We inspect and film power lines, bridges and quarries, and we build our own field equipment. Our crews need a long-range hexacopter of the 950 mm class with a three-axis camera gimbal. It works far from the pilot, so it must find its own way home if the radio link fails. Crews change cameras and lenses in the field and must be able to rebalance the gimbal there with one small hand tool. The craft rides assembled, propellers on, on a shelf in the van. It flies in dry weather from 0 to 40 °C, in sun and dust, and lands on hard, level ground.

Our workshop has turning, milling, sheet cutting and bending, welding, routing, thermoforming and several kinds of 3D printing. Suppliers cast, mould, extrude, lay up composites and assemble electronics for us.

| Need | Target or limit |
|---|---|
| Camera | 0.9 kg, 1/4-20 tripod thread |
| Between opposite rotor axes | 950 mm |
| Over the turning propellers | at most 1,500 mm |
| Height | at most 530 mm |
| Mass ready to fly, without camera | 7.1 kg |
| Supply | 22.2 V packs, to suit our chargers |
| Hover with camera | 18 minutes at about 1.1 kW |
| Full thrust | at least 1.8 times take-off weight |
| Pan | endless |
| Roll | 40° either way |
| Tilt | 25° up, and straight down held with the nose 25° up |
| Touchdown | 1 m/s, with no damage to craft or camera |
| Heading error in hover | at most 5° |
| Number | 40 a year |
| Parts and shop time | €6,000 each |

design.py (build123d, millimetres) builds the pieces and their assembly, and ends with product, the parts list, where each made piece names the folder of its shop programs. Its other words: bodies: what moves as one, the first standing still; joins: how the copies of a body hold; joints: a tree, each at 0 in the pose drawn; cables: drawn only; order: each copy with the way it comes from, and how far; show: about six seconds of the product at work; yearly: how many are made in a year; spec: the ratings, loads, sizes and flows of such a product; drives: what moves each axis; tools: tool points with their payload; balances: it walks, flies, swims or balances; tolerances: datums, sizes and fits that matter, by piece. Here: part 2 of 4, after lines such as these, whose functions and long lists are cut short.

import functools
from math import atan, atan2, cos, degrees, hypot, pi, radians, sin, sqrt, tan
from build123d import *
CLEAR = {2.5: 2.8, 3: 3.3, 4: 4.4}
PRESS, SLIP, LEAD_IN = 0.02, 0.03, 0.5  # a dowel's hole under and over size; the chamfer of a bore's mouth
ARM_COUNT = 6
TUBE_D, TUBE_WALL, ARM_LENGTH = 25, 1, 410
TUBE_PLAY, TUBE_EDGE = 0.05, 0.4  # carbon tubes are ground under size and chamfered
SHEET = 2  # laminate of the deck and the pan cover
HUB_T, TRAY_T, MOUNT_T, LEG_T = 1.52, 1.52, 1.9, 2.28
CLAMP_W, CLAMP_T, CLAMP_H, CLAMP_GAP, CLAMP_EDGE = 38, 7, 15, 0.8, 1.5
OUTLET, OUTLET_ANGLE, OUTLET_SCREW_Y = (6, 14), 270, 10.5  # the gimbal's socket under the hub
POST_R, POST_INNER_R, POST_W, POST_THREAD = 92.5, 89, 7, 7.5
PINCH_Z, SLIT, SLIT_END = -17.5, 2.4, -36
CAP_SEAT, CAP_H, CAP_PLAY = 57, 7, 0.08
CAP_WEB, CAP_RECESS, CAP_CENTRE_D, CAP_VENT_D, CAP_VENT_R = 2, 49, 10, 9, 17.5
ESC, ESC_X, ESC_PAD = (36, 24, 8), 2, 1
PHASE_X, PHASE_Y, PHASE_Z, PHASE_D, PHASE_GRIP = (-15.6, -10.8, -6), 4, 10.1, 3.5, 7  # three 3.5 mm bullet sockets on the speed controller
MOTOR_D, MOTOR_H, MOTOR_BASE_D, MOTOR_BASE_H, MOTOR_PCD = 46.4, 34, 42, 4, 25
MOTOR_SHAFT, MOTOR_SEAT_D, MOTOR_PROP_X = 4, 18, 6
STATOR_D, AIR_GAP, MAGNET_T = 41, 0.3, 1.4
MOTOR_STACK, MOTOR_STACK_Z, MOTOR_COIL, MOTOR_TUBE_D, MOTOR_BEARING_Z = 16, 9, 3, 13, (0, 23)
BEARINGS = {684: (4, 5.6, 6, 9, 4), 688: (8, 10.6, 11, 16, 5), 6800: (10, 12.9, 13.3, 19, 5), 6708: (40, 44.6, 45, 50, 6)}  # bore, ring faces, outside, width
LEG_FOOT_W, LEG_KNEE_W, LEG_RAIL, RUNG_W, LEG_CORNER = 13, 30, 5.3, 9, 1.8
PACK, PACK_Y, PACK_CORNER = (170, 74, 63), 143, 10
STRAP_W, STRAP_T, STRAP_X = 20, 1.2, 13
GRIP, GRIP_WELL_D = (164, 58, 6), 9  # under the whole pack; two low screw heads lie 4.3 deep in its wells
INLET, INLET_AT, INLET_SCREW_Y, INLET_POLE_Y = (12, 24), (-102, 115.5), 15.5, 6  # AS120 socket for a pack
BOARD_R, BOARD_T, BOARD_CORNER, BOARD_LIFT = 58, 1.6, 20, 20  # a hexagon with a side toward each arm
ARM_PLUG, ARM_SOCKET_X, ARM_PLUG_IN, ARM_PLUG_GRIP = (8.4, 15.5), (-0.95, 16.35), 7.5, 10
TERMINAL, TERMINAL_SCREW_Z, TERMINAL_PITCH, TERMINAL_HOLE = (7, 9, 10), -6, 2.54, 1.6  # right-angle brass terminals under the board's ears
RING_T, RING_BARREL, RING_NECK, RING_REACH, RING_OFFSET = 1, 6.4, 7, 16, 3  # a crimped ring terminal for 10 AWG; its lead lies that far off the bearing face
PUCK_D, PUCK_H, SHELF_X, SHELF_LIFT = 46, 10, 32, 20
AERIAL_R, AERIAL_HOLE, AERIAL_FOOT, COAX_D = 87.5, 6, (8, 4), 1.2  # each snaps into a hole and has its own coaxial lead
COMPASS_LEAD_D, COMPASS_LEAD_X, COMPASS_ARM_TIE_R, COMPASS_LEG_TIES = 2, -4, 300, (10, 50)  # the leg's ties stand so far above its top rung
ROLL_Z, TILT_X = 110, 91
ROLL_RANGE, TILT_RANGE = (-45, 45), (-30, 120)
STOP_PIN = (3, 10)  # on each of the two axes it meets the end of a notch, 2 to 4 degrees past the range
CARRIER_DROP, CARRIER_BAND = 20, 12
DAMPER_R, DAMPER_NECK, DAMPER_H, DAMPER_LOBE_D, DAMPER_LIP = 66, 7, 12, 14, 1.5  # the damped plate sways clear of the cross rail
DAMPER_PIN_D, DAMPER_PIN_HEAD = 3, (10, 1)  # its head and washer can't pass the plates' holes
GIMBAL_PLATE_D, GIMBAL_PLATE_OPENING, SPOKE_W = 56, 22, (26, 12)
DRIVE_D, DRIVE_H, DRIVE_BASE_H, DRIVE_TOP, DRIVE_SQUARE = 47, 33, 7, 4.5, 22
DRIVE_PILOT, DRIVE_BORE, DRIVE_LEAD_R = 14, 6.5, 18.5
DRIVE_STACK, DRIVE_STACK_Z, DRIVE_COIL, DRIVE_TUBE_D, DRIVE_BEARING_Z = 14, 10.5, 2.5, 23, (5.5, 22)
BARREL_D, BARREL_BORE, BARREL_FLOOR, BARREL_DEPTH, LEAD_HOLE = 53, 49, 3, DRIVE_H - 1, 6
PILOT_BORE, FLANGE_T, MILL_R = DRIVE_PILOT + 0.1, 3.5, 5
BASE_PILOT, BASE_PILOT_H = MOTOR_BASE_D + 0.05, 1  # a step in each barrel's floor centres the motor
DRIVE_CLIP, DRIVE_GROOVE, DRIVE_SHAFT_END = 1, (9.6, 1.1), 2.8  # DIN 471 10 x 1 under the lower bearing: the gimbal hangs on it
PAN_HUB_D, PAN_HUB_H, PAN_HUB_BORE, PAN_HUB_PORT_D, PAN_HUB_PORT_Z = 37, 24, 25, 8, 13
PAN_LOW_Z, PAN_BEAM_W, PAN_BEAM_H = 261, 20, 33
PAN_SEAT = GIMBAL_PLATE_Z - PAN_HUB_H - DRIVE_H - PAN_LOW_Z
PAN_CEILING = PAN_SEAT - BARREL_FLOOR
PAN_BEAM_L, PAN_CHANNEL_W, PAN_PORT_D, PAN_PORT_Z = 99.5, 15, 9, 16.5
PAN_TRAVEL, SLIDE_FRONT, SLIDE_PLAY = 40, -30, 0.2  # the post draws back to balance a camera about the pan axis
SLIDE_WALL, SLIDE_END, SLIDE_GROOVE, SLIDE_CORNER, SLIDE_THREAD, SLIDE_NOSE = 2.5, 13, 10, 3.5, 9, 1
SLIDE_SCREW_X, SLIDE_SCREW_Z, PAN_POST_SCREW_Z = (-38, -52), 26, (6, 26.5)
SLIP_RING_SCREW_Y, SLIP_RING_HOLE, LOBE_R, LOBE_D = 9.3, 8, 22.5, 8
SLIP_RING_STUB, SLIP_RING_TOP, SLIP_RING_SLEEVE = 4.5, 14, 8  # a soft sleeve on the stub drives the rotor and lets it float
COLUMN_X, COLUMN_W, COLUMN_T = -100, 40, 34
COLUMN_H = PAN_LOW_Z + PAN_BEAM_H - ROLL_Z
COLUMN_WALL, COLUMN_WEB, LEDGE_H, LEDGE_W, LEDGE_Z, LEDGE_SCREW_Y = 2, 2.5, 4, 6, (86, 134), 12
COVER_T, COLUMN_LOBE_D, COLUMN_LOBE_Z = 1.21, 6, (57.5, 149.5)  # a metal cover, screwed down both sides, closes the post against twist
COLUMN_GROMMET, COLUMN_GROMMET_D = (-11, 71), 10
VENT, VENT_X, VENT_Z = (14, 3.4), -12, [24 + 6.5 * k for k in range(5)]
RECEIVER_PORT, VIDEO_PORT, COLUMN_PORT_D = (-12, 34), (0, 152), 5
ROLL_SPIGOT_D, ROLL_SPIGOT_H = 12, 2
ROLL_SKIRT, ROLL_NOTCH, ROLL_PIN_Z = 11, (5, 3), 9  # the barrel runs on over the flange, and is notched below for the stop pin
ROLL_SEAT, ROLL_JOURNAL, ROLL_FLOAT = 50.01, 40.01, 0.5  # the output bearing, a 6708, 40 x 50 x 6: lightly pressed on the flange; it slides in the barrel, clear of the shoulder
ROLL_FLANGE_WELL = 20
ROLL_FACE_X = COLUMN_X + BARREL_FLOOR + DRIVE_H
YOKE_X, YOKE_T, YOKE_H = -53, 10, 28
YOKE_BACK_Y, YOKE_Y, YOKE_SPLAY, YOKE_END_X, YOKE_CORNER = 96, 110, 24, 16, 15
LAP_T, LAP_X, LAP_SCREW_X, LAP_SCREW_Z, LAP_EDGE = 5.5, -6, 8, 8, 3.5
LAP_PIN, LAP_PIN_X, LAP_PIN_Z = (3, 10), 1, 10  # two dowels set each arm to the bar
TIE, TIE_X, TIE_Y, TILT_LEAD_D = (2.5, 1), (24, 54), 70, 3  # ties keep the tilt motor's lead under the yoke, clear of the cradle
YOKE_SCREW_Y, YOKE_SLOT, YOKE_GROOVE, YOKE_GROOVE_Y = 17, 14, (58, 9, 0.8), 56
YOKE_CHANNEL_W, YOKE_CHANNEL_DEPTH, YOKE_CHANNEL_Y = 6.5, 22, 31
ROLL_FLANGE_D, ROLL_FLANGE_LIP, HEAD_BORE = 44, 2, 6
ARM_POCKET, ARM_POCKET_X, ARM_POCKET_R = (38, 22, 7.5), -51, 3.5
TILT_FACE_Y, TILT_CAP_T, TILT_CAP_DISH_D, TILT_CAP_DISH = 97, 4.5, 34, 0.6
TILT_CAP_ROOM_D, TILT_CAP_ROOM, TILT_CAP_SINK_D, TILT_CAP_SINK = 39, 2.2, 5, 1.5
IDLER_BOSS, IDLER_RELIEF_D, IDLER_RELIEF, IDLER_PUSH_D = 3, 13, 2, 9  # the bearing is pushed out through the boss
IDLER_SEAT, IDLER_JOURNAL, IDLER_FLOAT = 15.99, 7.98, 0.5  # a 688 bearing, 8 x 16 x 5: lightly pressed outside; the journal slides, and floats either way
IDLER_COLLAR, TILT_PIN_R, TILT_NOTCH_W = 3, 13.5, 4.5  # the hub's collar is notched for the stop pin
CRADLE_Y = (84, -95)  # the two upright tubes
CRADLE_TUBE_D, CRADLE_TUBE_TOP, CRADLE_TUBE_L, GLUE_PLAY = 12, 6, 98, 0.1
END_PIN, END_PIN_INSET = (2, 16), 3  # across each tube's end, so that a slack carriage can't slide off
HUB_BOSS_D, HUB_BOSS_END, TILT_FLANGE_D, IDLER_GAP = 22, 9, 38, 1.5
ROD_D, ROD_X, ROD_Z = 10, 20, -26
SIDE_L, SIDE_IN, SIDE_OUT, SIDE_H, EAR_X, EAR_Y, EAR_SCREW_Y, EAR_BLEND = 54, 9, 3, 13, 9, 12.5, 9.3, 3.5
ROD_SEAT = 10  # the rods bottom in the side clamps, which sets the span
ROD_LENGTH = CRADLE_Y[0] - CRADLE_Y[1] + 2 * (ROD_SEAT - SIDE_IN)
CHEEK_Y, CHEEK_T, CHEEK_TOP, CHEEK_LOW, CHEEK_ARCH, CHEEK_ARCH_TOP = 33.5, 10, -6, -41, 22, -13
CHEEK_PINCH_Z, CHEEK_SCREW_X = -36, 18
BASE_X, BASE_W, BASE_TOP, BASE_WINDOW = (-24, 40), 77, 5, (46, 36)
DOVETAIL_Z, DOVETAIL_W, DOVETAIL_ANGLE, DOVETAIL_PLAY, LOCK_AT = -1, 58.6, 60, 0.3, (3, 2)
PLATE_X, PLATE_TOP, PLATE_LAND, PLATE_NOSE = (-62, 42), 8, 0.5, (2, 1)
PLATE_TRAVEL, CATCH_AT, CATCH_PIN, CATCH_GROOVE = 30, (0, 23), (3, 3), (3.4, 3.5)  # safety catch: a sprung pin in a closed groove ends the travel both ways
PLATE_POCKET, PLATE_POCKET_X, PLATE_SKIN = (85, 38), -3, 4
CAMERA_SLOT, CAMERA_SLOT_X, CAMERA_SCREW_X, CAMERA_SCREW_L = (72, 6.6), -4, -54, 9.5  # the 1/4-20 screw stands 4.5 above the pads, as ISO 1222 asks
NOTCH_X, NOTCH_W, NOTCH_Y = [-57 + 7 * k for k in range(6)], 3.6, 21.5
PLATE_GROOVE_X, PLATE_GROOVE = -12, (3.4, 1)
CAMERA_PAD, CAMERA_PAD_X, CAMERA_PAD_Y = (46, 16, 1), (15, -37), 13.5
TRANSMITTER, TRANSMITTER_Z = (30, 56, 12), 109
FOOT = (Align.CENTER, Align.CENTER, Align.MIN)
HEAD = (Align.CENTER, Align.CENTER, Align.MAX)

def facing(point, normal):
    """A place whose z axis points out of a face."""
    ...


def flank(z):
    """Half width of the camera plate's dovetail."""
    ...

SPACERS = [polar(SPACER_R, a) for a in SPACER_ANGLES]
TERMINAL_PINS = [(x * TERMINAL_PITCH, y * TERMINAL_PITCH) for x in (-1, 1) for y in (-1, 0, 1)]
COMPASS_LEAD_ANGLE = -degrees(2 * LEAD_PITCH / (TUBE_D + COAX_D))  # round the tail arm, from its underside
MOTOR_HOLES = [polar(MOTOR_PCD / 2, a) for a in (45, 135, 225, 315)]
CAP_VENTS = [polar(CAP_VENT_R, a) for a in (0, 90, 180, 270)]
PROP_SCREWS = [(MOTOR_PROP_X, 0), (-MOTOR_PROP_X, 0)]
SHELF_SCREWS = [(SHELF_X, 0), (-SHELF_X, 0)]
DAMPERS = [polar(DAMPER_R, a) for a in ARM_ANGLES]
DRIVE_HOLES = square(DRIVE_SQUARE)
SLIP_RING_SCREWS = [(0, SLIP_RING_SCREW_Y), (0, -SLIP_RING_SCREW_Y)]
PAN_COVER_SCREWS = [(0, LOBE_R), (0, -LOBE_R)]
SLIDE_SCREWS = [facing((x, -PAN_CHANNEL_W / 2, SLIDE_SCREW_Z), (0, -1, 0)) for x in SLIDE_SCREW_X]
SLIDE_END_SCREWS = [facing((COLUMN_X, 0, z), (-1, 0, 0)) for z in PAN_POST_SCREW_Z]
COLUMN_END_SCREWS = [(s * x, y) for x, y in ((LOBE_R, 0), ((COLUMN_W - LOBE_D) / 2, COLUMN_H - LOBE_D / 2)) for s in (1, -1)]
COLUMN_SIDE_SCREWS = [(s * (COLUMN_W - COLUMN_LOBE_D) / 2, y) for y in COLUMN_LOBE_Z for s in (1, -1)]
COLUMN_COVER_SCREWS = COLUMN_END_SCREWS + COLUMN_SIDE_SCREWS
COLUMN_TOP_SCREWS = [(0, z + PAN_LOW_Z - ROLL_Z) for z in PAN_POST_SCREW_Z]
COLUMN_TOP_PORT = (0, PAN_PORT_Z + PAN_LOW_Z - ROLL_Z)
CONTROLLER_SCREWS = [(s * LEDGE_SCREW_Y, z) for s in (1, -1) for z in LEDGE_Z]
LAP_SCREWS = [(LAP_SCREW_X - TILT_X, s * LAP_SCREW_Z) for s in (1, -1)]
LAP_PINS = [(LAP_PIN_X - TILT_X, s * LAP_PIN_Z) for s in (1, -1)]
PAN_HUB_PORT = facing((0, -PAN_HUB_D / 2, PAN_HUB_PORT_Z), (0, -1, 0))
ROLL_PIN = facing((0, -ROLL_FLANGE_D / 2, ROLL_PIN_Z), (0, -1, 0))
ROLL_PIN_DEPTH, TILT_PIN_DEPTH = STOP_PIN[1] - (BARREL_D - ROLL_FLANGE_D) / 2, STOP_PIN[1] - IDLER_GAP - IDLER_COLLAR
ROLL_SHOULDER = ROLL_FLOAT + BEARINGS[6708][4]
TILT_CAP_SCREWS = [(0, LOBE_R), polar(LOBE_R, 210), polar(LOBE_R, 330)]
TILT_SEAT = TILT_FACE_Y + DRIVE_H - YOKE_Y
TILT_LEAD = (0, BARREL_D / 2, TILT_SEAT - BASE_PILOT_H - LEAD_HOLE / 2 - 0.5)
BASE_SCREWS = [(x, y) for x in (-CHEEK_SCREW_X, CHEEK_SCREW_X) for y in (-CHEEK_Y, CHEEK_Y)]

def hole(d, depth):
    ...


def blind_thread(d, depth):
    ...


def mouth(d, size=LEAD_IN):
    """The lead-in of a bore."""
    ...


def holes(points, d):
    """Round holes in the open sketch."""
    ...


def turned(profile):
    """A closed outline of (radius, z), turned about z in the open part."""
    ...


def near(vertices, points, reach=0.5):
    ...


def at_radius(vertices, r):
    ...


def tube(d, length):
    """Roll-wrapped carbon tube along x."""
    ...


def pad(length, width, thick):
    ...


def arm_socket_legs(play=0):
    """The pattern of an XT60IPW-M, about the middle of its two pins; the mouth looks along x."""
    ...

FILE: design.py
def make_antenna_shelf():
    with BuildPart() as shelf:
        with BuildSketch() as outline:
            Circle(PUCK_D / 2)
            SlotCenterToCenter(2 * SHELF_X, 10)
            fillet(at_radius(outline.vertices(), PUCK_D / 2), 3)
            holes(SHELF_SCREWS, CLEAR[3])
        extrude(amount=SHEET)
    return shelf.part


# ================================================================ gimbal: mount and pan link
def make_damper_carrier():
    """A band from spacer to damper, which leaves a way for a key to the hub's bolts and for the packs' leads."""
    stations = sorted(DAMPERS + SPACERS, key=lambda p: atan2(p[1], p[0]))
    with BuildPart() as carrier:
        with BuildSketch():
            for start, end in zip(stations, stations[1:] + stations[:1]):
                SlotCenterPoint(((start[0] + end[0]) / 2, (start[1] + end[1]) / 2), end, CARRIER_BAND)
            with Locations(*DAMPERS, *SPACERS):
                Circle(DAMPER_LOBE_D / 2)
            holes(DAMPERS, DAMPER_NECK)
            holes(SPACERS, CLEAR[3])
        extrude(amount=MOUNT_T)
    return carrier.part


def make_gimbal_plate():
    root, tip = SPOKE_W[0] / 2, SPOKE_W[1] / 2
    with BuildPart() as plate:
        with BuildSketch():
            Circle(GIMBAL_PLATE_D / 2)
            with PolarLocations(0, ARM_COUNT):
                Polygon((0, -root), (DAMPER_R, -tip), (DAMPER_R, tip), (0, root), align=None)
            with Locations(*DAMPERS):
                Circle(DAMPER_LOBE_D / 2)
            Circle(GIMBAL_PLATE_OPENING / 2, mode=Mode.SUBTRACT)
            holes(DAMPERS, DAMPER_NECK)
            holes(DRIVE_HOLES, CLEAR[3])
        extrude(amount=MOUNT_T)
    return plate.part


def make_pan_hub():
    with BuildPart() as hub:
        Cylinder(PAN_HUB_D / 2, PAN_HUB_H, align=FOOT)
        with Locations((0, 0, PAN_HUB_H)):
            hole(PAN_HUB_BORE, PAN_HUB_H - FLANGE_T)
            hole(PILOT_BORE, PAN_HUB_H)
            with Locations(*DRIVE_HOLES):
                hole(CLEAR[3], PAN_HUB_H)
        with Locations(PAN_HUB_PORT):
            hole(PAN_HUB_PORT_D, PAN_HUB_D / 2)
    return hub.part


def motor_room(depth):
    """A barrel's bore with the motor's pilot in its floor, from the open part's present place."""
    hole(BARREL_BORE, depth - BASE_PILOT_H)
    hole(BASE_PILOT, depth)


def stop_notch(r, width, first, last):
    """The way of a stop pin between two angles."""
    with BuildSketch() as notch:
        with BuildLine(mode=Mode.PRIVATE) as way:
            CenterArc((0, 0), r, first, last - first)
        SlotArc(way.edge(), width)
    return notch.sketch


def roll_notch():
    return stop_notch((BARREL_D + BARREL_BORE) / 4, ROLL_NOTCH[0], *(270 + a for a in ROLL_RANGE))


def tilt_notch():
    return stop_notch(TILT_PIN_R, TILT_NOTCH_W, *(180 - a for a in TILT_RANGE[::-1]))


def keyhole(width, length, turn):
    """A barrel's circle with a straight beam, blended in."""
    with BuildSketch() as outline:
        Circle(BARREL_D / 2)
        with Locations(Rot(0, 0, turn)):
            Rectangle(length, width, align=(Align.MIN, Align.CENTER))
        fillet(at_radius(outline.vertices(), BARREL_D / 2), 1.4 * MILL_R)
    return outline.sketch


def pan_chamber():
    """Room for the slip ring and the leads, and the channel that the slide runs in."""
    with BuildSketch() as chamber:
        Circle(BARREL_BORE / 2)
        Rectangle(PAN_BEAM_L + 2 * MILL_R, PAN_CHANNEL_W, align=(Align.MAX, Align.CENTER))
        holes(PAN_COVER_SCREWS, LOBE_D)
        fillet(chamber.vertices(), MILL_R)
    return chamber.sketch


def pan_slot():
    """In the beam's right wall, for the slide's two screws; y is up."""
    with BuildSketch() as slot:
        with Locations(((sum(SLIDE_SCREW_X) - PAN_TRAVEL) / 2, SLIDE_SCREW_Z)):
            SlotCenterToCenter(SLIDE_SCREW_X[0] - SLIDE_SCREW_X[1] + PAN_TRAVEL, CLEAR[4])
    return slot.sketch


def make_pan_arm():
    """The pan axis is z; the underside lies at z = 0."""
    with BuildPart() as arm:
        extrude(keyhole(PAN_BEAM_W, PAN_BEAM_L, 180), amount=PAN_BEAM_H)
        Cylinder(BARREL_D / 2, PAN_SEAT + BARREL_DEPTH, align=FOOT)
        with Locations((0, 0, PAN_SEAT + BARREL_DEPTH)):
            motor_room(BARREL_DEPTH)
        extrude(pan_chamber(), amount=PAN_CEILING, mode=Mode.SUBTRACT)
        with BuildSketch(Plane.XY.offset(PAN_CEILING)):
            Circle(SLIP_RING_HOLE / 2)
            for points, d in ((DRIVE_HOLES, CLEAR[3]), (SLIP_RING_SCREWS, 2.5), ([(-DRIVE_LEAD_R, 0)], LEAD_HOLE)):
                with Locations(*points):
                    Circle(d / 2)
        extrude(amount=BARREL_FLOOR + BASE_PILOT_H, mode=Mode.SUBTRACT)
        with Locations(*[facing((x, y, 0), (0, 0, -1)) for x, y in PAN_COVER_SCREWS]):
            blind_thread(2.5, 6)
        with BuildSketch(Plane.XZ):
            add(pan_slot())
        extrude(amount=PAN_BEAM_W / 2, mode=Mode.SUBTRACT)
    return arm.part


def slide_groove():
    """The leads' way along the slide's left side, running out at both ends; y is up."""
    rear, front, step = COLUMN_X - 2 * SLIDE_CORNER, SLIDE_FRONT + 2 * SLIDE_CORNER, COLUMN_X + SLIDE_END
    top, low, floor = PAN_PORT_Z + SLIDE_GROOVE / 2, PAN_PORT_Z - SLIDE_GROOVE / 2, SLIDE_PLAY + SLIDE_WALL
    with BuildSketch() as groove:
        Polygon((rear, top), (rear, low), (step, low), (step, floor), (front, floor), (front, top), align=None)
        fillet(groove.vertices(), SLIDE_CORNER)
    return groove.sketch


def make_pan_slide():
    """In the pan arm's axes, pushed right in; it bears on the channel's roof and right wall."""
    with BuildPart() as slide:
        with Locations((COLUMN_X, -PAN_CHANNEL_W / 2, SLIDE_PLAY)):
            Box(SLIDE_FRONT - COLUMN_X, PAN_CHANNEL_W - SLIDE_PLAY, PAN_CEILING - SLIDE_PLAY, align=Align.MIN)
        chamfer(slide.faces().sort_by(Axis.X)[-1].edges(), SLIDE_NOSE)
        with BuildSketch(Plane.XZ.offset(PAN_CHANNEL_W / 2 - SLIDE_WALL)):
            add(slide_groove())
        extrude(amount=-PAN_CHANNEL_W, mode=Mode.SUBTRACT)
        with Locations(*SLIDE_SCREWS, *SLIDE_END_SCREWS):
            blind_thread(4, SLIDE_THREAD)
    return slide.part


def make_pan_cover():
    with BuildPart() as cover:
        with BuildSketch():
            add(keyhole(PAN_BEAM_W, -SLIDE_FRONT, 180))
            holes(PAN_COVER_SCREWS, CLEAR[2.5])
        extrude(amount=SHEET)
    return cover.part


def make_gimbal_post():
    """The roll axis is z, pointing forward from the front face at z = 0; y is up."""
    with BuildPart() as post:
        extrude(keyhole(COLUMN_W, COLUMN_H, 90), amount=-COLUMN_T)
        with BuildSketch(Plane.XY.offset(-COLUMN_WEB)) as room:
            Circle(BARREL_D / 2 - COLUMN_WALL)
            Rectangle(COLUMN_W - 2 * COLUMN_WALL, COLUMN_H - COLUMN_WALL, align=(Align.CENTER, Align.MIN))
            holes(COLUMN_END_SCREWS, LOBE_D)
            holes(COLUMN_SIDE_SCREWS, COLUMN_LOBE_D)
            fillet(room.vertices(), MILL_R)
        extrude(amount=COLUMN_WEB - COLUMN_T, mode=Mode.SUBTRACT)
        with BuildSketch(Plane.XY.offset(-COLUMN_WEB)) as ledges:  # for the controller
            with Locations(*[(0, z) for z in LEDGE_Z]):
                Rectangle(COLUMN_W - 2 * COLUMN_WALL, LEDGE_W + 2 * MILL_R)
                with Locations((0, LEDGE_W / 2 + 2 * MILL_R), (0, -LEDGE_W / 2 - 2 * MILL_R)):
                    RectangleRounded(COLUMN_W - 2 * COLUMN_WALL, 4 * MILL_R, MILL_R, mode=Mode.SUBTRACT)
        extrude(amount=-LEDGE_H)
        with BuildSketch():
            for points, d in (([(0, 0)], ROLL_SPIGOT_D), (DRIVE_HOLES, CLEAR[3]), (COLUMN_TOP_SCREWS, CLEAR[4]), ([(0, DRIVE_LEAD_R)], LEAD_HOLE), ([COLUMN_TOP_PORT], PAN_PORT_D), ([RECEIVER_PORT], COLUMN_PORT_D), (CONTROLLER_SCREWS, 2.5)):
                with Locations(*points):
                    Circle(d / 2)
        extrude(amount=-COLUMN_WEB - LEDGE_H, mode=Mode.SUBTRACT)
        with Locations(*[facing((x, y, -COLUMN_T), (0, 0, -1)) for x, y in COLUMN_COVER_SCREWS]):
            blind_thread(2.5, 6)
        with BuildSketch(Plane((COLUMN_W / 2, 0, 0), x_dir=(0, 0, 1), z_dir=(-1, 0, 0))):
            with Locations(*[(VENT_X, z) for z in VENT_Z]):
                SlotOverall(*VENT)
            with Locations(COLUMN_GROMMET):
                Circle(COLUMN_GROMMET_D / 2)
        extrude(amount=COLUMN_WALL + 0.3, mode=Mode.SUBTRACT)
    return post.part


def make_post_cover():
    with BuildPart() as cover:
        with BuildSketch():
            add(keyhole(COLUMN_W, COLUMN_H, 90))
            holes(COLUMN_COVER_SCREWS, CLEAR[2.5])
            holes([VIDEO_PORT], LEAD_HOLE)
        extrude(amount=COVER_T)
    return cover.part


def make_roll_barrel():
    spigot, top = (ROLL_SPIGOT_D - CAP_PLAY) / 2, BARREL_FLOOR + BARREL_DEPTH + ROLL_SKIRT
    with BuildPart() as barrel:
        turned([(SLIP_RING_HOLE / 2, -ROLL_SPIGOT_H), (spigot - 0.3, -ROLL_SPIGOT_H), (spigot, 0.3 - ROLL_SPIGOT_H), (spigot, 0), (BARREL_D / 2, 0), (BARREL_D / 2, top), (SLIP_RING_HOLE / 2, top)])
        with Locations((0, 0, top)):
            motor_room(top - BARREL_FLOOR)
            hole(ROLL_SEAT, top - BARREL_FLOOR - DRIVE_H)
            mouth(ROLL_SEAT, 0.3)
        with Locations((0, 0, BARREL_FLOOR + BASE_PILOT_H)):
            with Locations(*DRIVE_HOLES):
                hole(CLEAR[3], BARREL_FLOOR + BASE_PILOT_H)
            with Locations((0, DRIVE_LEAD_R)):
                hole(LEAD_HOLE, BARREL_FLOOR + BASE_PILOT_H)
        with BuildSketch(Plane.XY.offset(top)):
            add(roll_notch())
        extrude(amount=-ROLL_NOTCH[1], mode=Mode.SUBTRACT)
    return barrel.part


# ================================================================ gimbal: roll link
def make_roll_flange():
    """The motor's face lies at z = 0; the yoke slides along x between two lips. The journal carries the output bearing."""
    seat, journal, rim = YOKE_X - ROLL_FACE_X, ROLL_JOURNAL / 2, ROLL_FLANGE_D / 2
    with BuildPart() as flange:
        turned([(0, 0), (journal - LEAD_IN, 0), (journal, LEAD_IN), (journal, ROLL_SHOULDER), (rim, ROLL_SHOULDER), (rim, seat + ROLL_FLANGE_LIP), (0, seat + ROLL_FLANGE_LIP)])
        with Locations((0, 0, seat)):
            Box(ROLL_FLANGE_D, YOKE_H + 0.1, ROLL_FLANGE_LIP, align=FOOT, mode=Mode.SUBTRACT)
            hole(PILOT_BORE, seat)
            hole(ROLL_FLANGE_WELL, seat - FLANGE_T)
            with Locations(*DRIVE_HOLES):
                hole(CLEAR[3], seat)
                hole(HEAD_BORE, seat - FLANGE_T)
            with Locations((YOKE_SCREW_Y, 0), (-YOKE_SCREW_Y, 0)):
                hole(4, seat)
        with Locations(ROLL_PIN):
            hole(STOP_PIN[0] - PRESS, ROLL_PIN_DEPTH + 1)
    return flange.part


def yoke_line(inset, y, x):
    """One side of the yoke's plan, inset from its outer face: the back corner, and where the splay reaches y (or x)."""
    a = radians(YOKE_SPLAY)
    corner = (YOKE_X + inset, YOKE_BACK_Y - inset * (1 - sin(a)) / cos(a))
    run = (y - corner[1]) / tan(a) if y else x - corner[0]
    return corner, (corner[0] + run, corner[1] + run * tan(a))


def make_yoke_bar():
    """The roll axis is x."""
    outer = [*yoke_line(0, YOKE_Y + LAP_T, None), (YOKE_END_X, YOKE_Y + LAP_T)]
    inner = [*yoke_line(YOKE_T, YOKE_Y, None), (YOKE_END_X, YOKE_Y)]
    both = lambda points: [*points, *[(x, -y) for x, y in points]]
    with BuildPart() as bar:
        with BuildSketch() as plan:
            side = [*outer, *inner[::-1]]
            Polygon(*[(x, -y) for x, y in side], *side[::-1], align=None)
            fillet(near(plan.vertices(), both(outer[:2] + inner[1:2])), YOKE_CORNER)
            fillet(near(plan.vertices(), both(inner[:1])), YOKE_CORNER - YOKE_T)
        extrude(amount=YOKE_H / 2, both=True)
        corner, end = yoke_line(YOKE_T / 2, None, 2 * LAP_X)
        with BuildSketch(Plane.XY.offset(-YOKE_H / 2)):  # channels in the underside
            for s in (1, -1):
                with BuildLine() as way:
                    FilletPolyline((corner[0], s * YOKE_CHANNEL_Y), (corner[0], s * corner[1]), (end[0], s * end[1]), radius=YOKE_CORNER - YOKE_T / 2)
                    offset(amount=YOKE_CHANNEL_W / 2)
                make_face()
        extrude(amount=YOKE_CHANNEL_DEPTH, mode=Mode.SUBTRACT)
        with BuildSketch(Plane.YZ.offset(YOKE_X + YOKE_T)):
            with Locations((YOKE_GROOVE_Y, 0), (-YOKE_GROOVE_Y, 0)):
                SlotOverall(*YOKE_GROOVE[:2])
        extrude(amount=-YOKE_GROOVE[2], mode=Mode.SUBTRACT)
        with BuildSketch(Plane.YZ.offset(YOKE_X)):  # slots to balance the roll axis
            with Locations((YOKE_SCREW_Y, 0), (-YOKE_SCREW_Y, 0)):
                SlotOverall(YOKE_SLOT, CLEAR[4])
        extrude(amount=YOKE_T, mode=Mode.SUBTRACT)
        with Locations(*[facing((LAP_SCREW_X, s * (YOKE_Y + LAP_T), z), (0, s, 0)) for s in (1, -1) for _, z in LAP_SCREWS]):
            hole(3, LAP_T)
        with Locations(*[facing((LAP_PIN_X, s * (YOKE_Y + LAP_T), z), (0, s, 0)) for s in (1, -1) for _, z in LAP_PINS]):
            hole(LAP_PIN[0] - PRESS, YOKE_T)
    return bar.part

def yoke_arm_features():
    """Lap, bevel, screw and dowel holes and pocket of a yoke arm in the open part: the tilt axis is z, and the inner face lies at z = 0."""
    back = LAP_X - TILT_X
    with Locations((back, 0, 0)):
        Box(YOKE_END_X - LAP_X, YOKE_H, LAP_T, align=(Align.MIN, Align.CENTER, Align.MIN), mode=Mode.SUBTRACT)
    with BuildSketch(Plane.XZ) as bevel:
        Polygon((back, YOKE_T - LAP_EDGE), (back + LAP_EDGE, YOKE_T), (back, YOKE_T), align=None)
    extrude(bevel.sketch, amount=YOKE_H / 2, both=True, mode=Mode.SUBTRACT)
    with Locations(*[(x, y, YOKE_T) for x, y in LAP_SCREWS]):
        hole(CLEAR[3], YOKE_T)
    with Locations(*[(x, y, YOKE_T) for x, y in LAP_PINS]):
        hole(LAP_PIN[0] + SLIP, YOKE_T)
    with BuildSketch() as pocket:
        with Locations((ARM_POCKET_X, 0)):
            RectangleRounded(*ARM_POCKET[:2], ARM_POCKET_R)
    extrude(pocket.sketch, amount=ARM_POCKET[2], mode=Mode.SUBTRACT)


def make_motor_arm():
    with BuildPart() as arm:
        extrude(keyhole(YOKE_H, TILT_X - LAP_X, 180), amount=YOKE_T)
        with Locations((0, 0, TILT_SEAT + BARREL_FLOOR)):
            Cylinder(BARREL_D / 2, BARREL_FLOOR + BARREL_DEPTH, align=HEAD)
            for points, d in ((DRIVE_HOLES, CLEAR[3]), (TILT_CAP_SCREWS, 2.5)):
                with Locations(*points):
                    hole(d, BARREL_FLOOR + BASE_PILOT_H)
        with Locations(facing((0, 0, TILT_SEAT - BARREL_DEPTH), (0, 0, -1))):
            motor_room(BARREL_DEPTH)
        with Locations(facing(TILT_LEAD, (0, 1, 0))):
            hole(LEAD_HOLE, 4)
        yoke_arm_features()
    return arm.part


def make_idler_arm():
    seat, width = IDLER_SEAT, BEARINGS[688][4]
    with BuildPart() as arm:
        with BuildSketch():
            Circle(YOKE_H / 2)
            Rectangle(TILT_X - LAP_X, YOKE_H, align=(Align.MAX, Align.CENTER))
        extrude(amount=YOKE_T)
        Cylinder(YOKE_H / 2, YOKE_T + IDLER_BOSS, align=FOOT)
        with Locations(facing((0, 0, 0), (0, 0, -1))):
            hole(seat, width)
            hole(IDLER_RELIEF_D, width + IDLER_RELIEF)
            hole(IDLER_PUSH_D, YOKE_T + IDLER_BOSS)
            mouth(seat, 0.3)
        with Locations(facing((-TILT_PIN_R, 0, 0), (0, 0, -1))):
            hole(STOP_PIN[0] - PRESS, TILT_PIN_DEPTH + 1)
        yoke_arm_features()
    return arm.part


def make_tilt_cap():
    r, edge = BARREL_D / 2, 1
    with BuildPart() as cap:
        turned([(0, TILT_CAP_ROOM), (TILT_CAP_ROOM_D / 2, TILT_CAP_ROOM), (TILT_CAP_ROOM_D / 2, 0), (r - 0.5, 0), (r, 0.5), (r, TILT_CAP_T - edge), (r - edge, TILT_CAP_T), (TILT_CAP_DISH_D / 2, TILT_CAP_T), (TILT_CAP_DISH_D / 2, TILT_CAP_T - TILT_CAP_DISH), (0, TILT_CAP_T - TILT_CAP_DISH)])
        with Locations(*[(x, y, TILT_CAP_T) for x, y in TILT_CAP_SCREWS]):
            hole(CLEAR[2.5], TILT_CAP_T)
            hole(TILT_CAP_SINK_D, TILT_CAP_SINK)
    return cap.part


# ================================================================ gimbal: tilt link
TILT_HUB_TUBE = TILT_FACE_Y - CRADLE_Y[0]
IDLER_HUB_TUBE = YOKE_Y + CRADLE_Y[1]
TUBE_SEAT = HUB_BOSS_D / 2 + CRADLE_TUBE_TOP


def make_tilt_hub():
    """The motor's face lies at z = 0; the upright tube runs along y."""
    end = TILT_HUB_TUBE + HUB_BOSS_END
    with BuildPart() as hub:
        turned([(0, 2), (PILOT_BORE / 2, 2), (PILOT_BORE / 2, 0), (TILT_FLANGE_D / 2, 0), (TILT_FLANGE_D / 2, FLANGE_T), (HUB_BOSS_D / 2, FLANGE_T), (HUB_BOSS_D / 2, end - 1), (HUB_BOSS_D / 2 - 1, end), (0, end)])
        with Locations(*[(x, y, FLANGE_T) for x, y in DRIVE_HOLES]):
            hole(CLEAR[3], FLANGE_T)
        with Locations(facing((0, -HUB_BOSS_D / 2, TILT_HUB_TUBE), (0, -1, 0))):
            hole(CRADLE_TUBE_D + GLUE_PLAY, TUBE_SEAT)
    return hub.part


def make_idler_hub():
    """The bearing's face lies at z = 0; the upright tube runs along y."""
    journal, (_, ring, _, _, width) = IDLER_JOURNAL / 2, BEARINGS[688]
    tip, shoulder, collar, boss, end = -width - 2 * IDLER_FLOAT, ring / 2 - 0.3, IDLER_GAP + IDLER_COLLAR, HUB_BOSS_D / 2, IDLER_HUB_TUBE + HUB_BOSS_END
    with BuildPart() as hub:
        turned([(0, tip), (journal - LEAD_IN, tip), (journal, tip + LEAD_IN), (journal, IDLER_FLOAT), (shoulder, IDLER_FLOAT), (shoulder, IDLER_GAP), (YOKE_H / 2, IDLER_GAP), (YOKE_H / 2, collar), (boss, collar), (boss, end - 1), (boss - 1, end), (0, end)])
        extrude(tilt_notch(), amount=collar, dir=(0, 0, 1), mode=Mode.SUBTRACT)
        with Locations(facing((0, boss, IDLER_HUB_TUBE), (0, 1, 0))):
            hole(CRADLE_TUBE_D + GLUE_PLAY, TUBE_SEAT)
    return hub.part


def make_cradle_tube():
    with BuildPart() as upright:
        add(tube(CRADLE_TUBE_D, CRADLE_TUBE_L))
        with Locations((CRADLE_TUBE_L / 2 - END_PIN_INSET, 0, CRADLE_TUBE_D / 2)):
            hole(END_PIN[0], CRADLE_TUBE_D)
    return upright.part


def make_cradle_rod():
    return tube(ROD_D, ROD_LENGTH)


def side_clamp_plan():
    with BuildSketch() as plan:
        with Locations((0, -SIDE_IN)):
            RectangleRounded(SIDE_L, SIDE_IN + SIDE_OUT, 0.5, align=(Align.CENTER, Align.MIN))
        Rectangle(2 * EAR_X, EAR_Y, align=(Align.CENTER, Align.MIN))
        fillet(near(plan.vertices(), [(EAR_X, SIDE_OUT), (-EAR_X, SIDE_OUT)]), EAR_BLEND)
    return plan.sketch


def make_side_clamp():
    """The upright tube is z; +y is outboard."""
    with BuildPart() as clamp:
        with BuildSketch():
            add(side_clamp_plan())
            Circle(CRADLE_TUBE_D / 2, mode=Mode.SUBTRACT)
            Rectangle(SLIT, EAR_Y, align=(Align.CENTER, Align.MIN), mode=Mode.SUBTRACT)
        extrude(amount=SIDE_H / 2, both=True)
        with Locations((0, 0, SIDE_H / 2), facing((0, 0, -SIDE_H / 2), (0, 0, -1))):
            mouth(CRADLE_TUBE_D)
        with Locations(*[facing((x, -SIDE_IN, 0), (0, -1, 0)) for x in (-ROD_X, ROD_X)]):
            hole(ROD_D + GLUE_PLAY, ROD_SEAT)
        with Locations(facing((EAR_X, EAR_SCREW_Y, 0), (1, 0, 0))):
            hole(CLEAR[3], EAR_X)
            hole(3, 2 * EAR_X)
    return clamp.part


def cheek_outline():
    with BuildSketch() as outline:
        with Locations((0, CHEEK_TOP)):
            RectangleRounded(SIDE_L, CHEEK_TOP - CHEEK_LOW, CLAMP_EDGE, align=(Align.CENTER, Align.MAX))
        with Locations((0, CHEEK_ARCH_TOP)):
            RectangleRounded(CHEEK_ARCH, SIDE_L, MILL_R, align=(Align.CENTER, Align.MAX), mode=Mode.SUBTRACT)
        with Locations((-CHEEK_ARCH, ROD_Z - ROD_D / 2 - 2.5)):
            Rectangle(CHEEK_ARCH + 2, CHEEK_ARCH, align=(Align.CENTER, Align.MAX), mode=Mode.SUBTRACT)
    return outline.sketch


def make_carriage_cheek():
    """The tilt axis is z; y is up."""
    with BuildPart() as cheek:
        with BuildSketch():
            add(cheek_outline())
            holes([(-ROD_X, ROD_Z)], ROD_D + GLUE_PLAY)
            with Locations((ROD_X, ROD_Z)):
                Circle(ROD_D / 2, mode=Mode.SUBTRACT)
                Rectangle(SLIT, ROD_Z - CHEEK_LOW, align=(Align.CENTER, Align.MAX), mode=Mode.SUBTRACT)
        extrude(amount=CHEEK_T / 2, both=True)
        for x, d in ((-ROD_X, ROD_D + GLUE_PLAY), (ROD_X, ROD_D)):
            with Locations(*[facing((x, ROD_Z, s * CHEEK_T / 2), (0, 0, s)) for s in (1, -1)]):
                mouth(d)
        with Locations(facing((SIDE_L / 2, CHEEK_PINCH_Z, 0), (1, 0, 0))):
            hole(CLEAR[3], SIDE_L / 2 - ROD_X)
            hole(3, (SIDE_L - CHEEK_ARCH) / 2)
        with Locations(*[facing((x, CHEEK_TOP, 0), (0, 1, 0)) for x in (-CHEEK_SCREW_X, CHEEK_SCREW_X)]):
            blind_thread(3, POST_THREAD)
    return cheek.part


def make_plate_clamp():
    """The tilt axis is y."""
    groove = [(flank(z) + DOVETAIL_PLAY / 2, z) for z in (DOVETAIL_Z, BASE_TOP)]
    with BuildPart() as clamp:
        with BuildSketch(Plane.XY.offset(CHEEK_TOP)):
            with Locations((sum(BASE_X) / 2, 0)):
                RectangleRounded(BASE_X[1] - BASE_X[0], BASE_W, 2)
                RectangleRounded(*BASE_WINDOW, MILL_R, mode=Mode.SUBTRACT)
            holes(BASE_SCREWS, CLEAR[3])
            holes([CATCH_AT], 6)
        extrude(amount=BASE_TOP - CHEEK_TOP)
        with BuildSketch(Plane.YZ):
            Polygon(*groove, *[(-y, z) for y, z in groove[::-1]], align=None)
        extrude(amount=BASE_W, both=True, mode=Mode.SUBTRACT)
        with Locations(facing((LOCK_AT[0], BASE_W / 2, LOCK_AT[1]), (0, 1, 0))):
            hole(3, BASE_W / 4)
    return clamp.part


def catch_groove():
    with BuildSketch() as groove:
        with Locations(CATCH_AT):
            SlotCenterToCenter(2 * PLATE_TRAVEL, CATCH_GROOVE[0])
    return groove.sketch


def camera_plate_plan():
    """The front corners are cut off, to start it in the dovetail."""
    with BuildSketch() as plan:
        with Locations((sum(PLATE_X) / 2, 0)):
            Rectangle(PLATE_X[1] - PLATE_X[0], 2 * flank(DOVETAIL_Z + PLATE_LAND))
        chamfer(plan.vertices().group_by(Axis.X)[-1], PLATE_NOSE[0])
    return plan.sketch


def make_camera_plate():
    land = DOVETAIL_Z + PLATE_LAND
    side = [(flank(land), DOVETAIL_Z), (flank(land), land), (flank(PLATE_TOP), PLATE_TOP)]
    with BuildPart() as plate:
        with BuildSketch(Plane.YZ.offset(PLATE_X[0])):
            Polygon(*side, *[(-y, z) for y, z in side[::-1]], align=None)
        extrude(amount=PLATE_X[1] - PLATE_X[0])
        chamfer(plate.edges().filter_by(Axis.Y).group_by(Axis.X)[-1].sort_by(Axis.Z)[0], PLATE_NOSE[1])
        extrude(camera_plate_plan(), amount=PLATE_TOP, both=True, mode=Mode.INTERSECT)
        with BuildSketch(Plane.XY.offset(DOVETAIL_Z)):
            add(catch_groove())
        extrude(amount=CATCH_GROOVE[1], mode=Mode.SUBTRACT)
        with BuildSketch(Plane.XY.offset(DOVETAIL_Z)):
            with Locations((PLATE_POCKET_X, 0)):
                RectangleRounded(*PLATE_POCKET, MILL_R)
        extrude(amount=PLATE_TOP - PLATE_SKIN - DOVETAIL_Z, mode=Mode.SUBTRACT)
        with BuildSketch(Plane.XY.offset(PLATE_TOP)):
            with Locations((CAMERA_SLOT_X, 0)):
                SlotOverall(*CAMERA_SLOT)
            with Locations((CAMERA_SCREW_X, 0)):
                Circle(6.35 / 2)  # 1/4-20: the camera screw is parked here
            with Locations(*[(x, -NOTCH_Y - MILL_R) for x in NOTCH_X]):  # index notches, to find a balance again
                SlotOverall(2 * MILL_R, NOTCH_W, rotation=90)
        extrude(amount=DOVETAIL_Z - PLATE_TOP, mode=Mode.SUBTRACT)
        with Locations((PLATE_GROOVE_X, 0, PLATE_TOP)):
            Box(PLATE_GROOVE[0], DOVETAIL_W, PLATE_GROOVE[1], align=HEAD, mode=Mode.SUBTRACT)
    return plate.part


def make_camera_pad():
    return pad(*CAMERA_PAD)


# ================================================================ bought: motors
def ring(bore, outside, low, high):
    with BuildPart() as part:
        turned([(bore / 2, low), (outside / 2, low), (outside / 2, high), (bore / 2, high)])
    return part.part


def bearing_inner(size):
    bore, face, _, _, width = BEARINGS[size]
    return ring(bore, face, 0, width)


def bearing_outer(size):
    _, _, face, outside, width = BEARINGS[size]
    return ring(face, outside, 0, width)


def stator(teeth, bore, low, stack, coil):
    """Laminated teeth, with the coils standing out above and below."""
    with BuildPart() as part:
        turned([(bore / 2, low), (bore / 2 + 2, low), (bore / 2 + 2, low - coil), (STATOR_D / 2 - 1, low - coil), (STATOR_D / 2 - 1, low), (STATOR_D / 2, low), (STATOR_D / 2, low + stack), (STATOR_D / 2 - 1, low + stack), (STATOR_D / 2 - 1, low + stack + coil), (bore / 2 + 2, low + stack + coil), (bore / 2 + 2, low + stack), (bore / 2, low + stack)])
        with PolarLocations(STATOR_D / 2, teeth, 180 / teeth):
            Box(STATOR_D - bore - 6, 18 / teeth, 2 * MOTOR_H, mode=Mode.SUBTRACT)
    return part.part


def magnets(poles, low, stack):
    bore = STATOR_D + 2 * AIR_GAP
    with BuildPart() as part:
        add(ring(bore, bore + 2 * MAGNET_T, low, low + stack))
        with PolarLocations(bore / 2, poles):
            Box(1.6 * MAGNET_T, 1, 2 * MOTOR_H, mode=Mode.SUBTRACT)
    return part.part


MAGNET_SEAT = STATOR_D + 2 * (AIR_GAP + MAGNET_T)
CLIP_Z = DRIVE_BEARING_Z[0] - DRIVE_CLIP


def bearing_tube(size, outside, levels):
    """The tube of a motor's base, with a seat at each end, in the open part."""
    _, _, _, seat, width = BEARINGS[size]
    Cylinder(outside / 2, levels[1] + width, align=FOOT)
    Cylinder(seat / 2 - 0.8, levels[1] + width, align=FOOT, mode=Mode.SUBTRACT)
    with Locations(*[(0, 0, z + width) for z in levels]):
        hole(seat, width)


def make_motor_base():
    with BuildPart() as base:
        with BuildSketch():
            Circle(MOTOR_BASE_D / 2)
            holes(CAP_VENTS, CAP_VENT_D + 1)
            holes(MOTOR_HOLES, 3)
        extrude(amount=MOTOR_BASE_H)
        bearing_tube(684, MOTOR_TUBE_D, MOTOR_BEARING_Z)
    return base.part


def make_motor_bell():
    r, top, shaft, under = MOTOR_D / 2, MOTOR_H - 2, MOTOR_SHAFT / 2, MOTOR_BEARING_Z[1] + BEARINGS[684][4]
    with BuildPart() as bell:
        turned([(0, -2), (shaft, -2), (shaft, -0.65), (1.6, -0.65), (1.6, 0), (shaft, 0), (shaft, under), (2.7, under), (2.7, under + 1), (MOTOR_SEAT_D / 2, under + 1), (MOTOR_SEAT_D / 2, top - 2), (MAGNET_SEAT / 2, top - 2), (MAGNET_SEAT / 2, MOTOR_BASE_H + 0.5), (r, MOTOR_BASE_H + 0.5), (r, top - 1), (r - 1, top), (MOTOR_SEAT_D / 2, top), (MOTOR_SEAT_D / 2, MOTOR_H), (shaft - 0.02, MOTOR_H), (shaft - 0.02, MOTOR_H + 4.5), (shaft - 0.5, MOTOR_H + 5), (0, MOTOR_H + 5)])
        with BuildSketch(Plane.XY.offset(top)):
            with PolarLocations(15, 6, 30):
                RectangleRounded(10, 9, 2)  # air windows
        extrude(amount=-2, mode=Mode.SUBTRACT)
        with Locations(*[(x, y, MOTOR_H) for x, y in PROP_SCREWS]):
            hole(3, MOTOR_H - under)
    return bell.part


def make_motor_clip():
    with BuildPart() as clip:
        with BuildSketch(Plane.XY.offset(-0.6)):
            Circle(2.9)
            Circle(1.6, mode=Mode.SUBTRACT)
            Rectangle(4, 2.6, align=(Align.MIN, Align.CENTER), mode=Mode.SUBTRACT)
        extrude(amount=0.6)
    return clip.part


def make_drive_base():
    with BuildPart() as base:
        with BuildSketch():
            Circle(MOTOR_BASE_D / 2)
            holes(DRIVE_HOLES, 3)
            with Locations((MOTOR_BASE_D / 2, 0)):
                SlotCenterToCenter(MOTOR_BASE_D - 2 * DRIVE_LEAD_R, LEAD_HOLE, mode=Mode.SUBTRACT)  # the leads leave here
        extrude(amount=DRIVE_BASE_H)
        chamfer(base.edges().group_by(Axis.Z)[0].sort_by(SortBy.LENGTH)[-1], 0.3)
        bearing_tube(6800, DRIVE_TUBE_D, DRIVE_BEARING_Z)
        with Locations((0, 0, DRIVE_BEARING_Z[0])):
            hole(DRIVE_TUBE_D - 1, DRIVE_BEARING_Z[0])  # room for the encoder
    return base.part


def make_drive_bell():
    r, shaft, under, web = DRIVE_D / 2, BEARINGS[6800][0] / 2, DRIVE_BEARING_Z[1] + BEARINGS[6800][4], DRIVE_H - DRIVE_TOP
    groove = DRIVE_GROOVE[0] / 2
    with BuildPart() as bell:
        turned([(DRIVE_BORE / 2, DRIVE_SHAFT_END), (shaft, DRIVE_SHAFT_END), (shaft, CLIP_Z), (groove, CLIP_Z), (groove, CLIP_Z + DRIVE_GROOVE[1]), (shaft, CLIP_Z + DRIVE_GROOVE[1]), (shaft, under), (shaft + 1.2, under), (shaft + 1.2, web), (MAGNET_SEAT / 2, web), (MAGNET_SEAT / 2, DRIVE_BASE_H + 0.6), (r, DRIVE_BASE_H + 0.6), (r, DRIVE_H - 0.6), (r - 0.6, DRIVE_H), (DRIVE_PILOT / 2, DRIVE_H), (DRIVE_PILOT / 2, DRIVE_H + 1), (DRIVE_PILOT / 2 - 0.5, DRIVE_H + 1.5), (DRIVE_BORE / 2, DRIVE_H + 1.5)])
        with Locations(*[(x, y, DRIVE_H) for x, y in DRIVE_HOLES]):
            hole(3, DRIVE_TOP)
    return bell.part


def make_drive_clip():
    with BuildPart() as clip:
        with BuildSketch(Plane.XY.offset(CLIP_Z)):
            Circle(6.3)
            Circle(DRIVE_GROOVE[0] / 2, mode=Mode.SUBTRACT)
            Rectangle(BEARINGS[6800][0], 1.5, align=(Align.MIN, Align.CENTER), mode=Mode.SUBTRACT)
        extrude(amount=DRIVE_CLIP)
    return clip.part


def make_encoder_board():
    with BuildPart() as board:
        add(ring(7.5, DRIVE_TUBE_D - 1, 0.6, 1.6))
        with Locations((7, 0, 1.6)):
            Box(4, 4, 0.9, align=FOOT)
    return board.part


def make_encoder_magnet():
    return ring(BEARINGS[6800][0], 15, DRIVE_SHAFT_END, CLIP_Z - 0.2)


def make_slip_ring_case():
    pilot = (SLIP_RING_HOLE - CAP_PLAY) / 2
    with BuildPart() as case:
        turned([(0, -16), (6.2, -16), (6.2, -2), (12, -2), (12, 0), (pilot, 0), (pilot, 1.7), (pilot - 0.3, 2), (2.1, 2), (2.1, -13), (0, -13)])
        with Locations(*SLIP_RING_SCREWS):
            hole(CLEAR[2.5], 2)
    return case.part


def make_slip_ring_rotor():
    with BuildPart() as rotor:
        turned([(0, -12.8), (2, -12.8), (2, 2.2), (SLIP_RING_STUB / 2, 2.2), (SLIP_RING_STUB / 2, SLIP_RING_TOP), (0, SLIP_RING_TOP)])
    return rotor.part


# ================================================================ bought: modules, plugs and soft parts
def module(length, width, height, corner=2):
    with BuildPart() as part:
        with BuildSketch():
            RectangleRounded(length, width, corner)
        extrude(amount=height)
    return part.part


def make_speed_controller():
    with BuildPart() as unit:
        add(module(*ESC))
        with Locations(*[facing((x, PHASE_Y, PHASE_Z), (0, -1, 0)) for x in PHASE_X]):
            Cylinder(PHASE_D / 2 + 0.5, ESC[1] / 2 - PHASE_Y, align=HEAD)
            hole(PHASE_D, PHASE_GRIP)
    return unit.part


def bullet_plug(d, pin, across, grip):
    """Its pin points to -z; the sleeved solder cup stands on z = 0."""
    with BuildPart() as plug:
        turned([(0, -pin), (d / 2 - LEAD_IN, -pin), (d / 2, LEAD_IN - pin), (d / 2, 0), (across / 2, 0), (across / 2, grip), (0, grip)])
    return plug.part


def pack_terminal(d):
    """Hangs from the board's underside at z = 0, with six pins through the board; its thread runs along x."""
    with BuildPart() as terminal:
        Box(*TERMINAL, align=HEAD)
        with Locations(*TERMINAL_PINS):
            Cylinder((TERMINAL_HOLE - 0.2) / 2, BOARD_T + 1, align=FOOT)
        with Locations(facing((TERMINAL[0] / 2, 0, TERMINAL_SCREW_Z), (1, 0, 0))):
            hole(d, TERMINAL[0])
    return terminal.part


def ring_terminal(d):
    """Its tongue bears on x = 0, round the x axis; the sleeved barrel hangs below."""
    with BuildPart() as lug:
        with BuildSketch(Plane.YZ):
            Circle(d / 2 + 2.25)
            Rectangle(RING_BARREL - 1, RING_NECK + 1, align=(Align.CENTER, Align.MAX))
            Circle(d / 2 + 0.15, mode=Mode.SUBTRACT)
        extrude(amount=RING_T)
        with Locations((RING_OFFSET, 0, -RING_NECK)):
            Cylinder(RING_BARREL / 2, RING_REACH - RING_NECK, align=HEAD)
    return lug.part


def aerial(d, length):
    """Snaps into a panel that lies between z = 0 and its thickness, and hangs below it."""
    r, (across, high), barb = AERIAL_HOLE / 2, AERIAL_FOOT, 0.3
    with BuildPart() as rod:
        turned([(0, -length), (0.3 * d, -length), (d / 2, 0.2 * d - length), (d / 2, -high), (across / 2, -1), (across / 2, 0), (r, 0), (r, HUB_T), (r + barb, HUB_T), (r - barb, HUB_T + 2), (0, HUB_T + 2)])
    return rod.part


def make_navigation_puck():
    with BuildPart() as puck:
        Cylinder(PUCK_D / 2, PUCK_H, align=FOOT)
        fillet(puck.edges().sort_by(Axis.Z)[-1], 3)
    return puck.part


def make_gimbal_controller():
    middle, span = sum(LEDGE_Z) / 2, LEDGE_Z[1] - LEDGE_Z[0]
    with BuildPart() as board:
        with BuildSketch():
            RectangleRounded(2 * LEDGE_SCREW_Y + 7, span + 7, 2)
            holes([(x, y - middle) for x, y in CONTROLLER_SCREWS], CLEAR[2.5])
        extrude(amount=1.6)
        with Locations((0, 0, 1.6)):
            Box(12, 12, 1.5, align=FOOT)  # processor
            with Locations((-8, 13), (8, 13), (0, -13)):
                Box(6, 6, 1.2, align=FOOT)  # three bridges
            with Locations((0, span / 2), (0, -span / 2)):
                Box(16, 6, 6, align=FOOT)  # sockets
    return board.part


def make_video_transmitter():
    with BuildPart() as unit:
        add(module(*TRANSMITTER))
        with Locations((0, 0, 12)), GridLocations(6, 1, 5, 1):
            Box(2, 50, 4, align=FOOT)  # cooling fins
        with Locations(facing((-15, 12, 7), (-1, 0, 0))):
            Cylinder(4, 4, align=FOOT)  # channel button
        with Locations(facing((6, -28, 6), (0, -1, 0))):
            Cylinder(4, 45, align=FOOT)  # aerial
    return unit.part


def make_battery():
    with BuildPart() as pack:
        with BuildSketch(Plane.YZ):
            RectangleRounded(*PACK[1:], PACK_CORNER, align=(Align.CENTER, Align.MIN))
        extrude(amount=PACK[0] / 2, both=True)
        fillet(pack.faces().filter_by(Axis.X).edges(), PACK_CORNER / 2)
        for side in (1, -1):  # the shrink sleeve ends round each end face
            with BuildSketch(Plane.YZ.offset(side * PACK[0] / 2)):
                with Locations((0, PACK[2] / 2)):
                    RectangleRounded(PACK[1] - 18, PACK[2] - 22, PACK_CORNER)
            extrude(amount=-side * 0.8, mode=Mode.SUBTRACT)
    return pack.part


def make_battery_strap():
    under = GRIP[2] + TRAY_T
    with BuildPart() as strap:
        with BuildSketch(Plane.YZ):
            for grow, mode in ((STRAP_T, Mode.ADD), (0, Mode.SUBTRACT)):
                with BuildSketch(mode=mode) as loop:
                    with Locations((0, (PACK[2] - under) / 2)):
                        Rectangle(PACK[1] + 2 * grow, PACK[2] + under + 2 * grow)
                    fillet(loop.vertices().group_by(Axis.Y)[-1], PACK_CORNER + grow)
            with Locations((0, PACK[2] + STRAP_T)):
                Rectangle(PACK[1] - 2 * PACK_CORNER, 2, align=(Align.CENTER, Align.MIN))  # the end, laid back on itself
        extrude(amount=STRAP_W / 2, both=True)
        with Locations((0, PACK_CORNER - PACK[1] / 2 + 4, PACK[2] + STRAP_T)):
            Box(STRAP_W + 4, 8, 4, align=FOOT)  # buckle
    return strap.part


def make_battery_socket():
    with BuildPart() as socket:
        with BuildSketch():
            RectangleRounded(INLET[0] + 3, 2 * INLET_SCREW_Y + 7, 3)
            holes([(0, INLET_SCREW_Y), (0, -INLET_SCREW_Y)], 2.5)
        extrude(amount=4)
        with Locations((0, 0, -10)):
            add(module(*INLET, 20))
        with Locations((0, 0, 1)):
            Box(INLET[0] - 3, INLET[1] - 3, 9, align=FOOT, mode=Mode.SUBTRACT)
    return socket.part


def make_battery_plug():
    with BuildPart() as plug:
        with Locations((0, 0, 10)):
            add(module(*INLET, 12))
            Box(INLET[0] - 3, INLET[1] - 3, 8.5, align=HEAD)
    return plug.part


def make_arm_socket():
    """Lies on the board's top at z = 0, about the middle of its two pins; the contacts stand inside its shroud."""
    (high, wide), (back, front) = ARM_PLUG, ARM_SOCKET_X
    with BuildPart() as socket:
        with Locations((back, 0, 0)):
            Box(front - back, wide, high, align=(Align.MIN, Align.CENTER, Align.MIN))
        with Locations((front, 0, high / 2)):
            Box(ARM_PLUG_IN + 0.5, wide - 2, high - 2, align=(Align.MAX, Align.CENTER, Align.CENTER), mode=Mode.SUBTRACT)
        extrude(arm_socket_legs(0.2), amount=BOARD_T + 1, dir=(0, 0, -1))
    return socket.part


def make_arm_plug():
    """In its socket's axes."""
    high, wide = ARM_PLUG
    with BuildPart() as plug:
        with Locations((ARM_SOCKET_X[1], 0, high / 2)):
            Box(ARM_PLUG_GRIP, wide, high, align=(Align.MIN, Align.CENTER, Align.CENTER))
            Box(ARM_PLUG_IN, wide - 2, high - 2, align=(Align.MAX, Align.CENTER, Align.CENTER))
    return plug.part


def make_gimbal_socket():
    """Its flange stands on the panel at z = 0; the mouth looks down."""
    with BuildPart() as socket:
        with BuildSketch():
            RectangleRounded(OUTLET[0] + 2, 2 * OUTLET_SCREW_Y + 6, 2)
            holes([(0, OUTLET_SCREW_Y), (0, -OUTLET_SCREW_Y)], 2.5)
        extrude(amount=4)
        with Locations((0, 0, -4)):
            add(module(*OUTLET, 12, 1))
            Box(OUTLET[0] - 2, OUTLET[1] - 2, 6, align=FOOT, mode=Mode.SUBTRACT)
    return socket.part


def make_gimbal_plug():
    with BuildPart() as plug:
        with Locations((0, 0, -11)):
            add(module(*OUTLET, 7, 1))
            Box(OUTLET[0] - 2, OUTLET[1] - 2, 12.5, align=FOOT)
    return plug.part


def make_video_socket():
    with BuildPart() as socket:
        with Locations((0, 0, -28)):
            add(module(10, 10, 28, 1))
        hole(3.2, 9)
    return socket.part


def make_video_plug():
    with BuildPart() as plug:
        turned([(0, -8), (1.6, -8), (1.6, 0), (5, 0), (5, 10), (3, 13), (0, 13)])
    return plug.part


def grommet(hole_d, bore, flange_d, flange=SHEET, panel=SHEET):
    """For a panel that lies between z = 0 and its thickness."""
    with BuildPart() as part:
        turned([(bore / 2, -flange), (flange_d / 2, -flange), (flange_d / 2, 0), (hole_d / 2, 0), (hole_d / 2, panel), (flange_d / 2, panel), (flange_d / 2, panel + flange), (bore / 2, panel + flange)])
    return part.part


def bush(hole_d, length):
    """A slit nylon lining for a cable's hole, with a barb; its collar lies on z = 0."""
    r = hole_d / 2
    with BuildPart() as part:
        turned([(r - 0.7, 1), (r + 1, 1), (r + 1, 0), (r, 0), (r, -length), (r + 0.3, -length), (r - 0.2, -length - 0.9), (r - 0.7, -length - 0.9)])
        Box(hole_d, 1.9, 4 * length, align=(Align.MIN, Align.CENTER, Align.CENTER), mode=Mode.SUBTRACT)
    return part.part


def make_gimbal_damper():
    neck, top, end = DAMPER_NECK / 2, MOUNT_T + DAMPER_H, 2 * MOUNT_T + DAMPER_H
    with BuildPart() as damper:
        with BuildSketch(Plane.XZ):
            with BuildLine():
                Polyline((5, MOUNT_T), (neck, MOUNT_T), (neck, 0), (4.6, 0), (4, -DAMPER_LIP), (2, -DAMPER_LIP), (2, end + DAMPER_LIP), (4, end + DAMPER_LIP), (4.6, end), (neck, end), (neck, top), (5, top))
                ThreePointArc((5, top), (7, MOUNT_T + DAMPER_H / 2), (5, MOUNT_T))
            make_face()
        revolve(axis=Axis.Z)
    return damper.part


def make_damper_pin():
    """Its head lies on the damper; the washer snaps into the groove below."""
    r, (across, high), top = DAMPER_PIN_D / 2, DAMPER_PIN_HEAD, 2 * MOUNT_T + DAMPER_H + DAMPER_LIP
    low = -DAMPER_LIP - high
    with BuildPart() as pin:
        turned([(0, top + high), (across / 2, top + high), (across / 2, top), (r, top), (r, -DAMPER_LIP), (r - 0.3, -DAMPER_LIP), (r - 0.3, low), (r, low), (r - 0.6, low - 2), (0, low - 2)])
    return pin.part


def make_damper_washer():
    return ring(DAMPER_PIN_D - 0.6, DAMPER_PIN_HEAD[0], -DAMPER_LIP - DAMPER_PIN_HEAD[1], -DAMPER_LIP)


def make_cable_tie():
    """Closed round the yoke's section, which lies about x, and the lead under it."""
    width, thick = TIE
    with BuildPart() as tie:
        with BuildSketch(Plane.YZ):
            with Locations((0, -TILT_LEAD_D / 2)):
                RectangleRounded(YOKE_T + 2 * thick, YOKE_H + TILT_LEAD_D + 2 * thick, thick)
                Rectangle(YOKE_T, YOKE_H + TILT_LEAD_D, mode=Mode.SUBTRACT)
        extrude(amount=width / 2, both=True)
        with Locations((0, 0, -YOKE_H / 2 - TILT_LEAD_D)):
            Box(4.5, 4.5, 3.5, align=HEAD)
    return tie.part


def arm_tie(*leads):
    """Closed round an arm, which lies along x, and the leads under it, each given by its diameter and its angle from the underside."""
    width, thick = TIE
    r = (TUBE_D - TUBE_PLAY) / 2
    with BuildPart() as tie:
        with BuildSketch(Plane.YZ):
            for grow, mode in ((thick, Mode.ADD), (0, Mode.SUBTRACT)):
                Circle(r + grow, mode=mode)
                for d, angle in leads:
                    with PolarLocations(r, 1, angle - 90):
                        SlotCenterToCenter(d, d + 0.2 + 2 * grow, mode=mode)
        extrude(amount=width / 2, both=True)
        with Locations(Rot(40, 0, 0) * Pos(0, 0, -r - thick / 2)):
            Box(4.5, 4.5, 3.5, align=HEAD)
    return tie.part


def make_aerial_tie():
    return arm_tie((COAX_D, 0), (COMPASS_LEAD_D, COMPASS_LEAD_ANGLE))


def make_arm_tie():
    return arm_tie((COMPASS_LEAD_D, COMPASS_LEAD_ANGLE))

def make_leg_tie():
    """Closed round a leg's rail, which lies along x under z = 0, and the lead on it."""
    width, thick = TIE
    across, high = LEG_RAIL + 0.5, LEG_T + COMPASS_LEAD_D
    with BuildPart() as tie:
        with BuildSketch(Plane.YZ):
            with Locations((0, COMPASS_LEAD_D - high / 2)):
                RectangleRounded(across + 2 * thick, high + 2 * thick, thick)
                Rectangle(across, high, mode=Mode.SUBTRACT)
        extrude(amount=width / 2, both=True)
        with Locations((0, 0, COMPASS_LEAD_D)):
            Box(4.5, 4.5, 3.5, align=FOOT)
    return tie.part
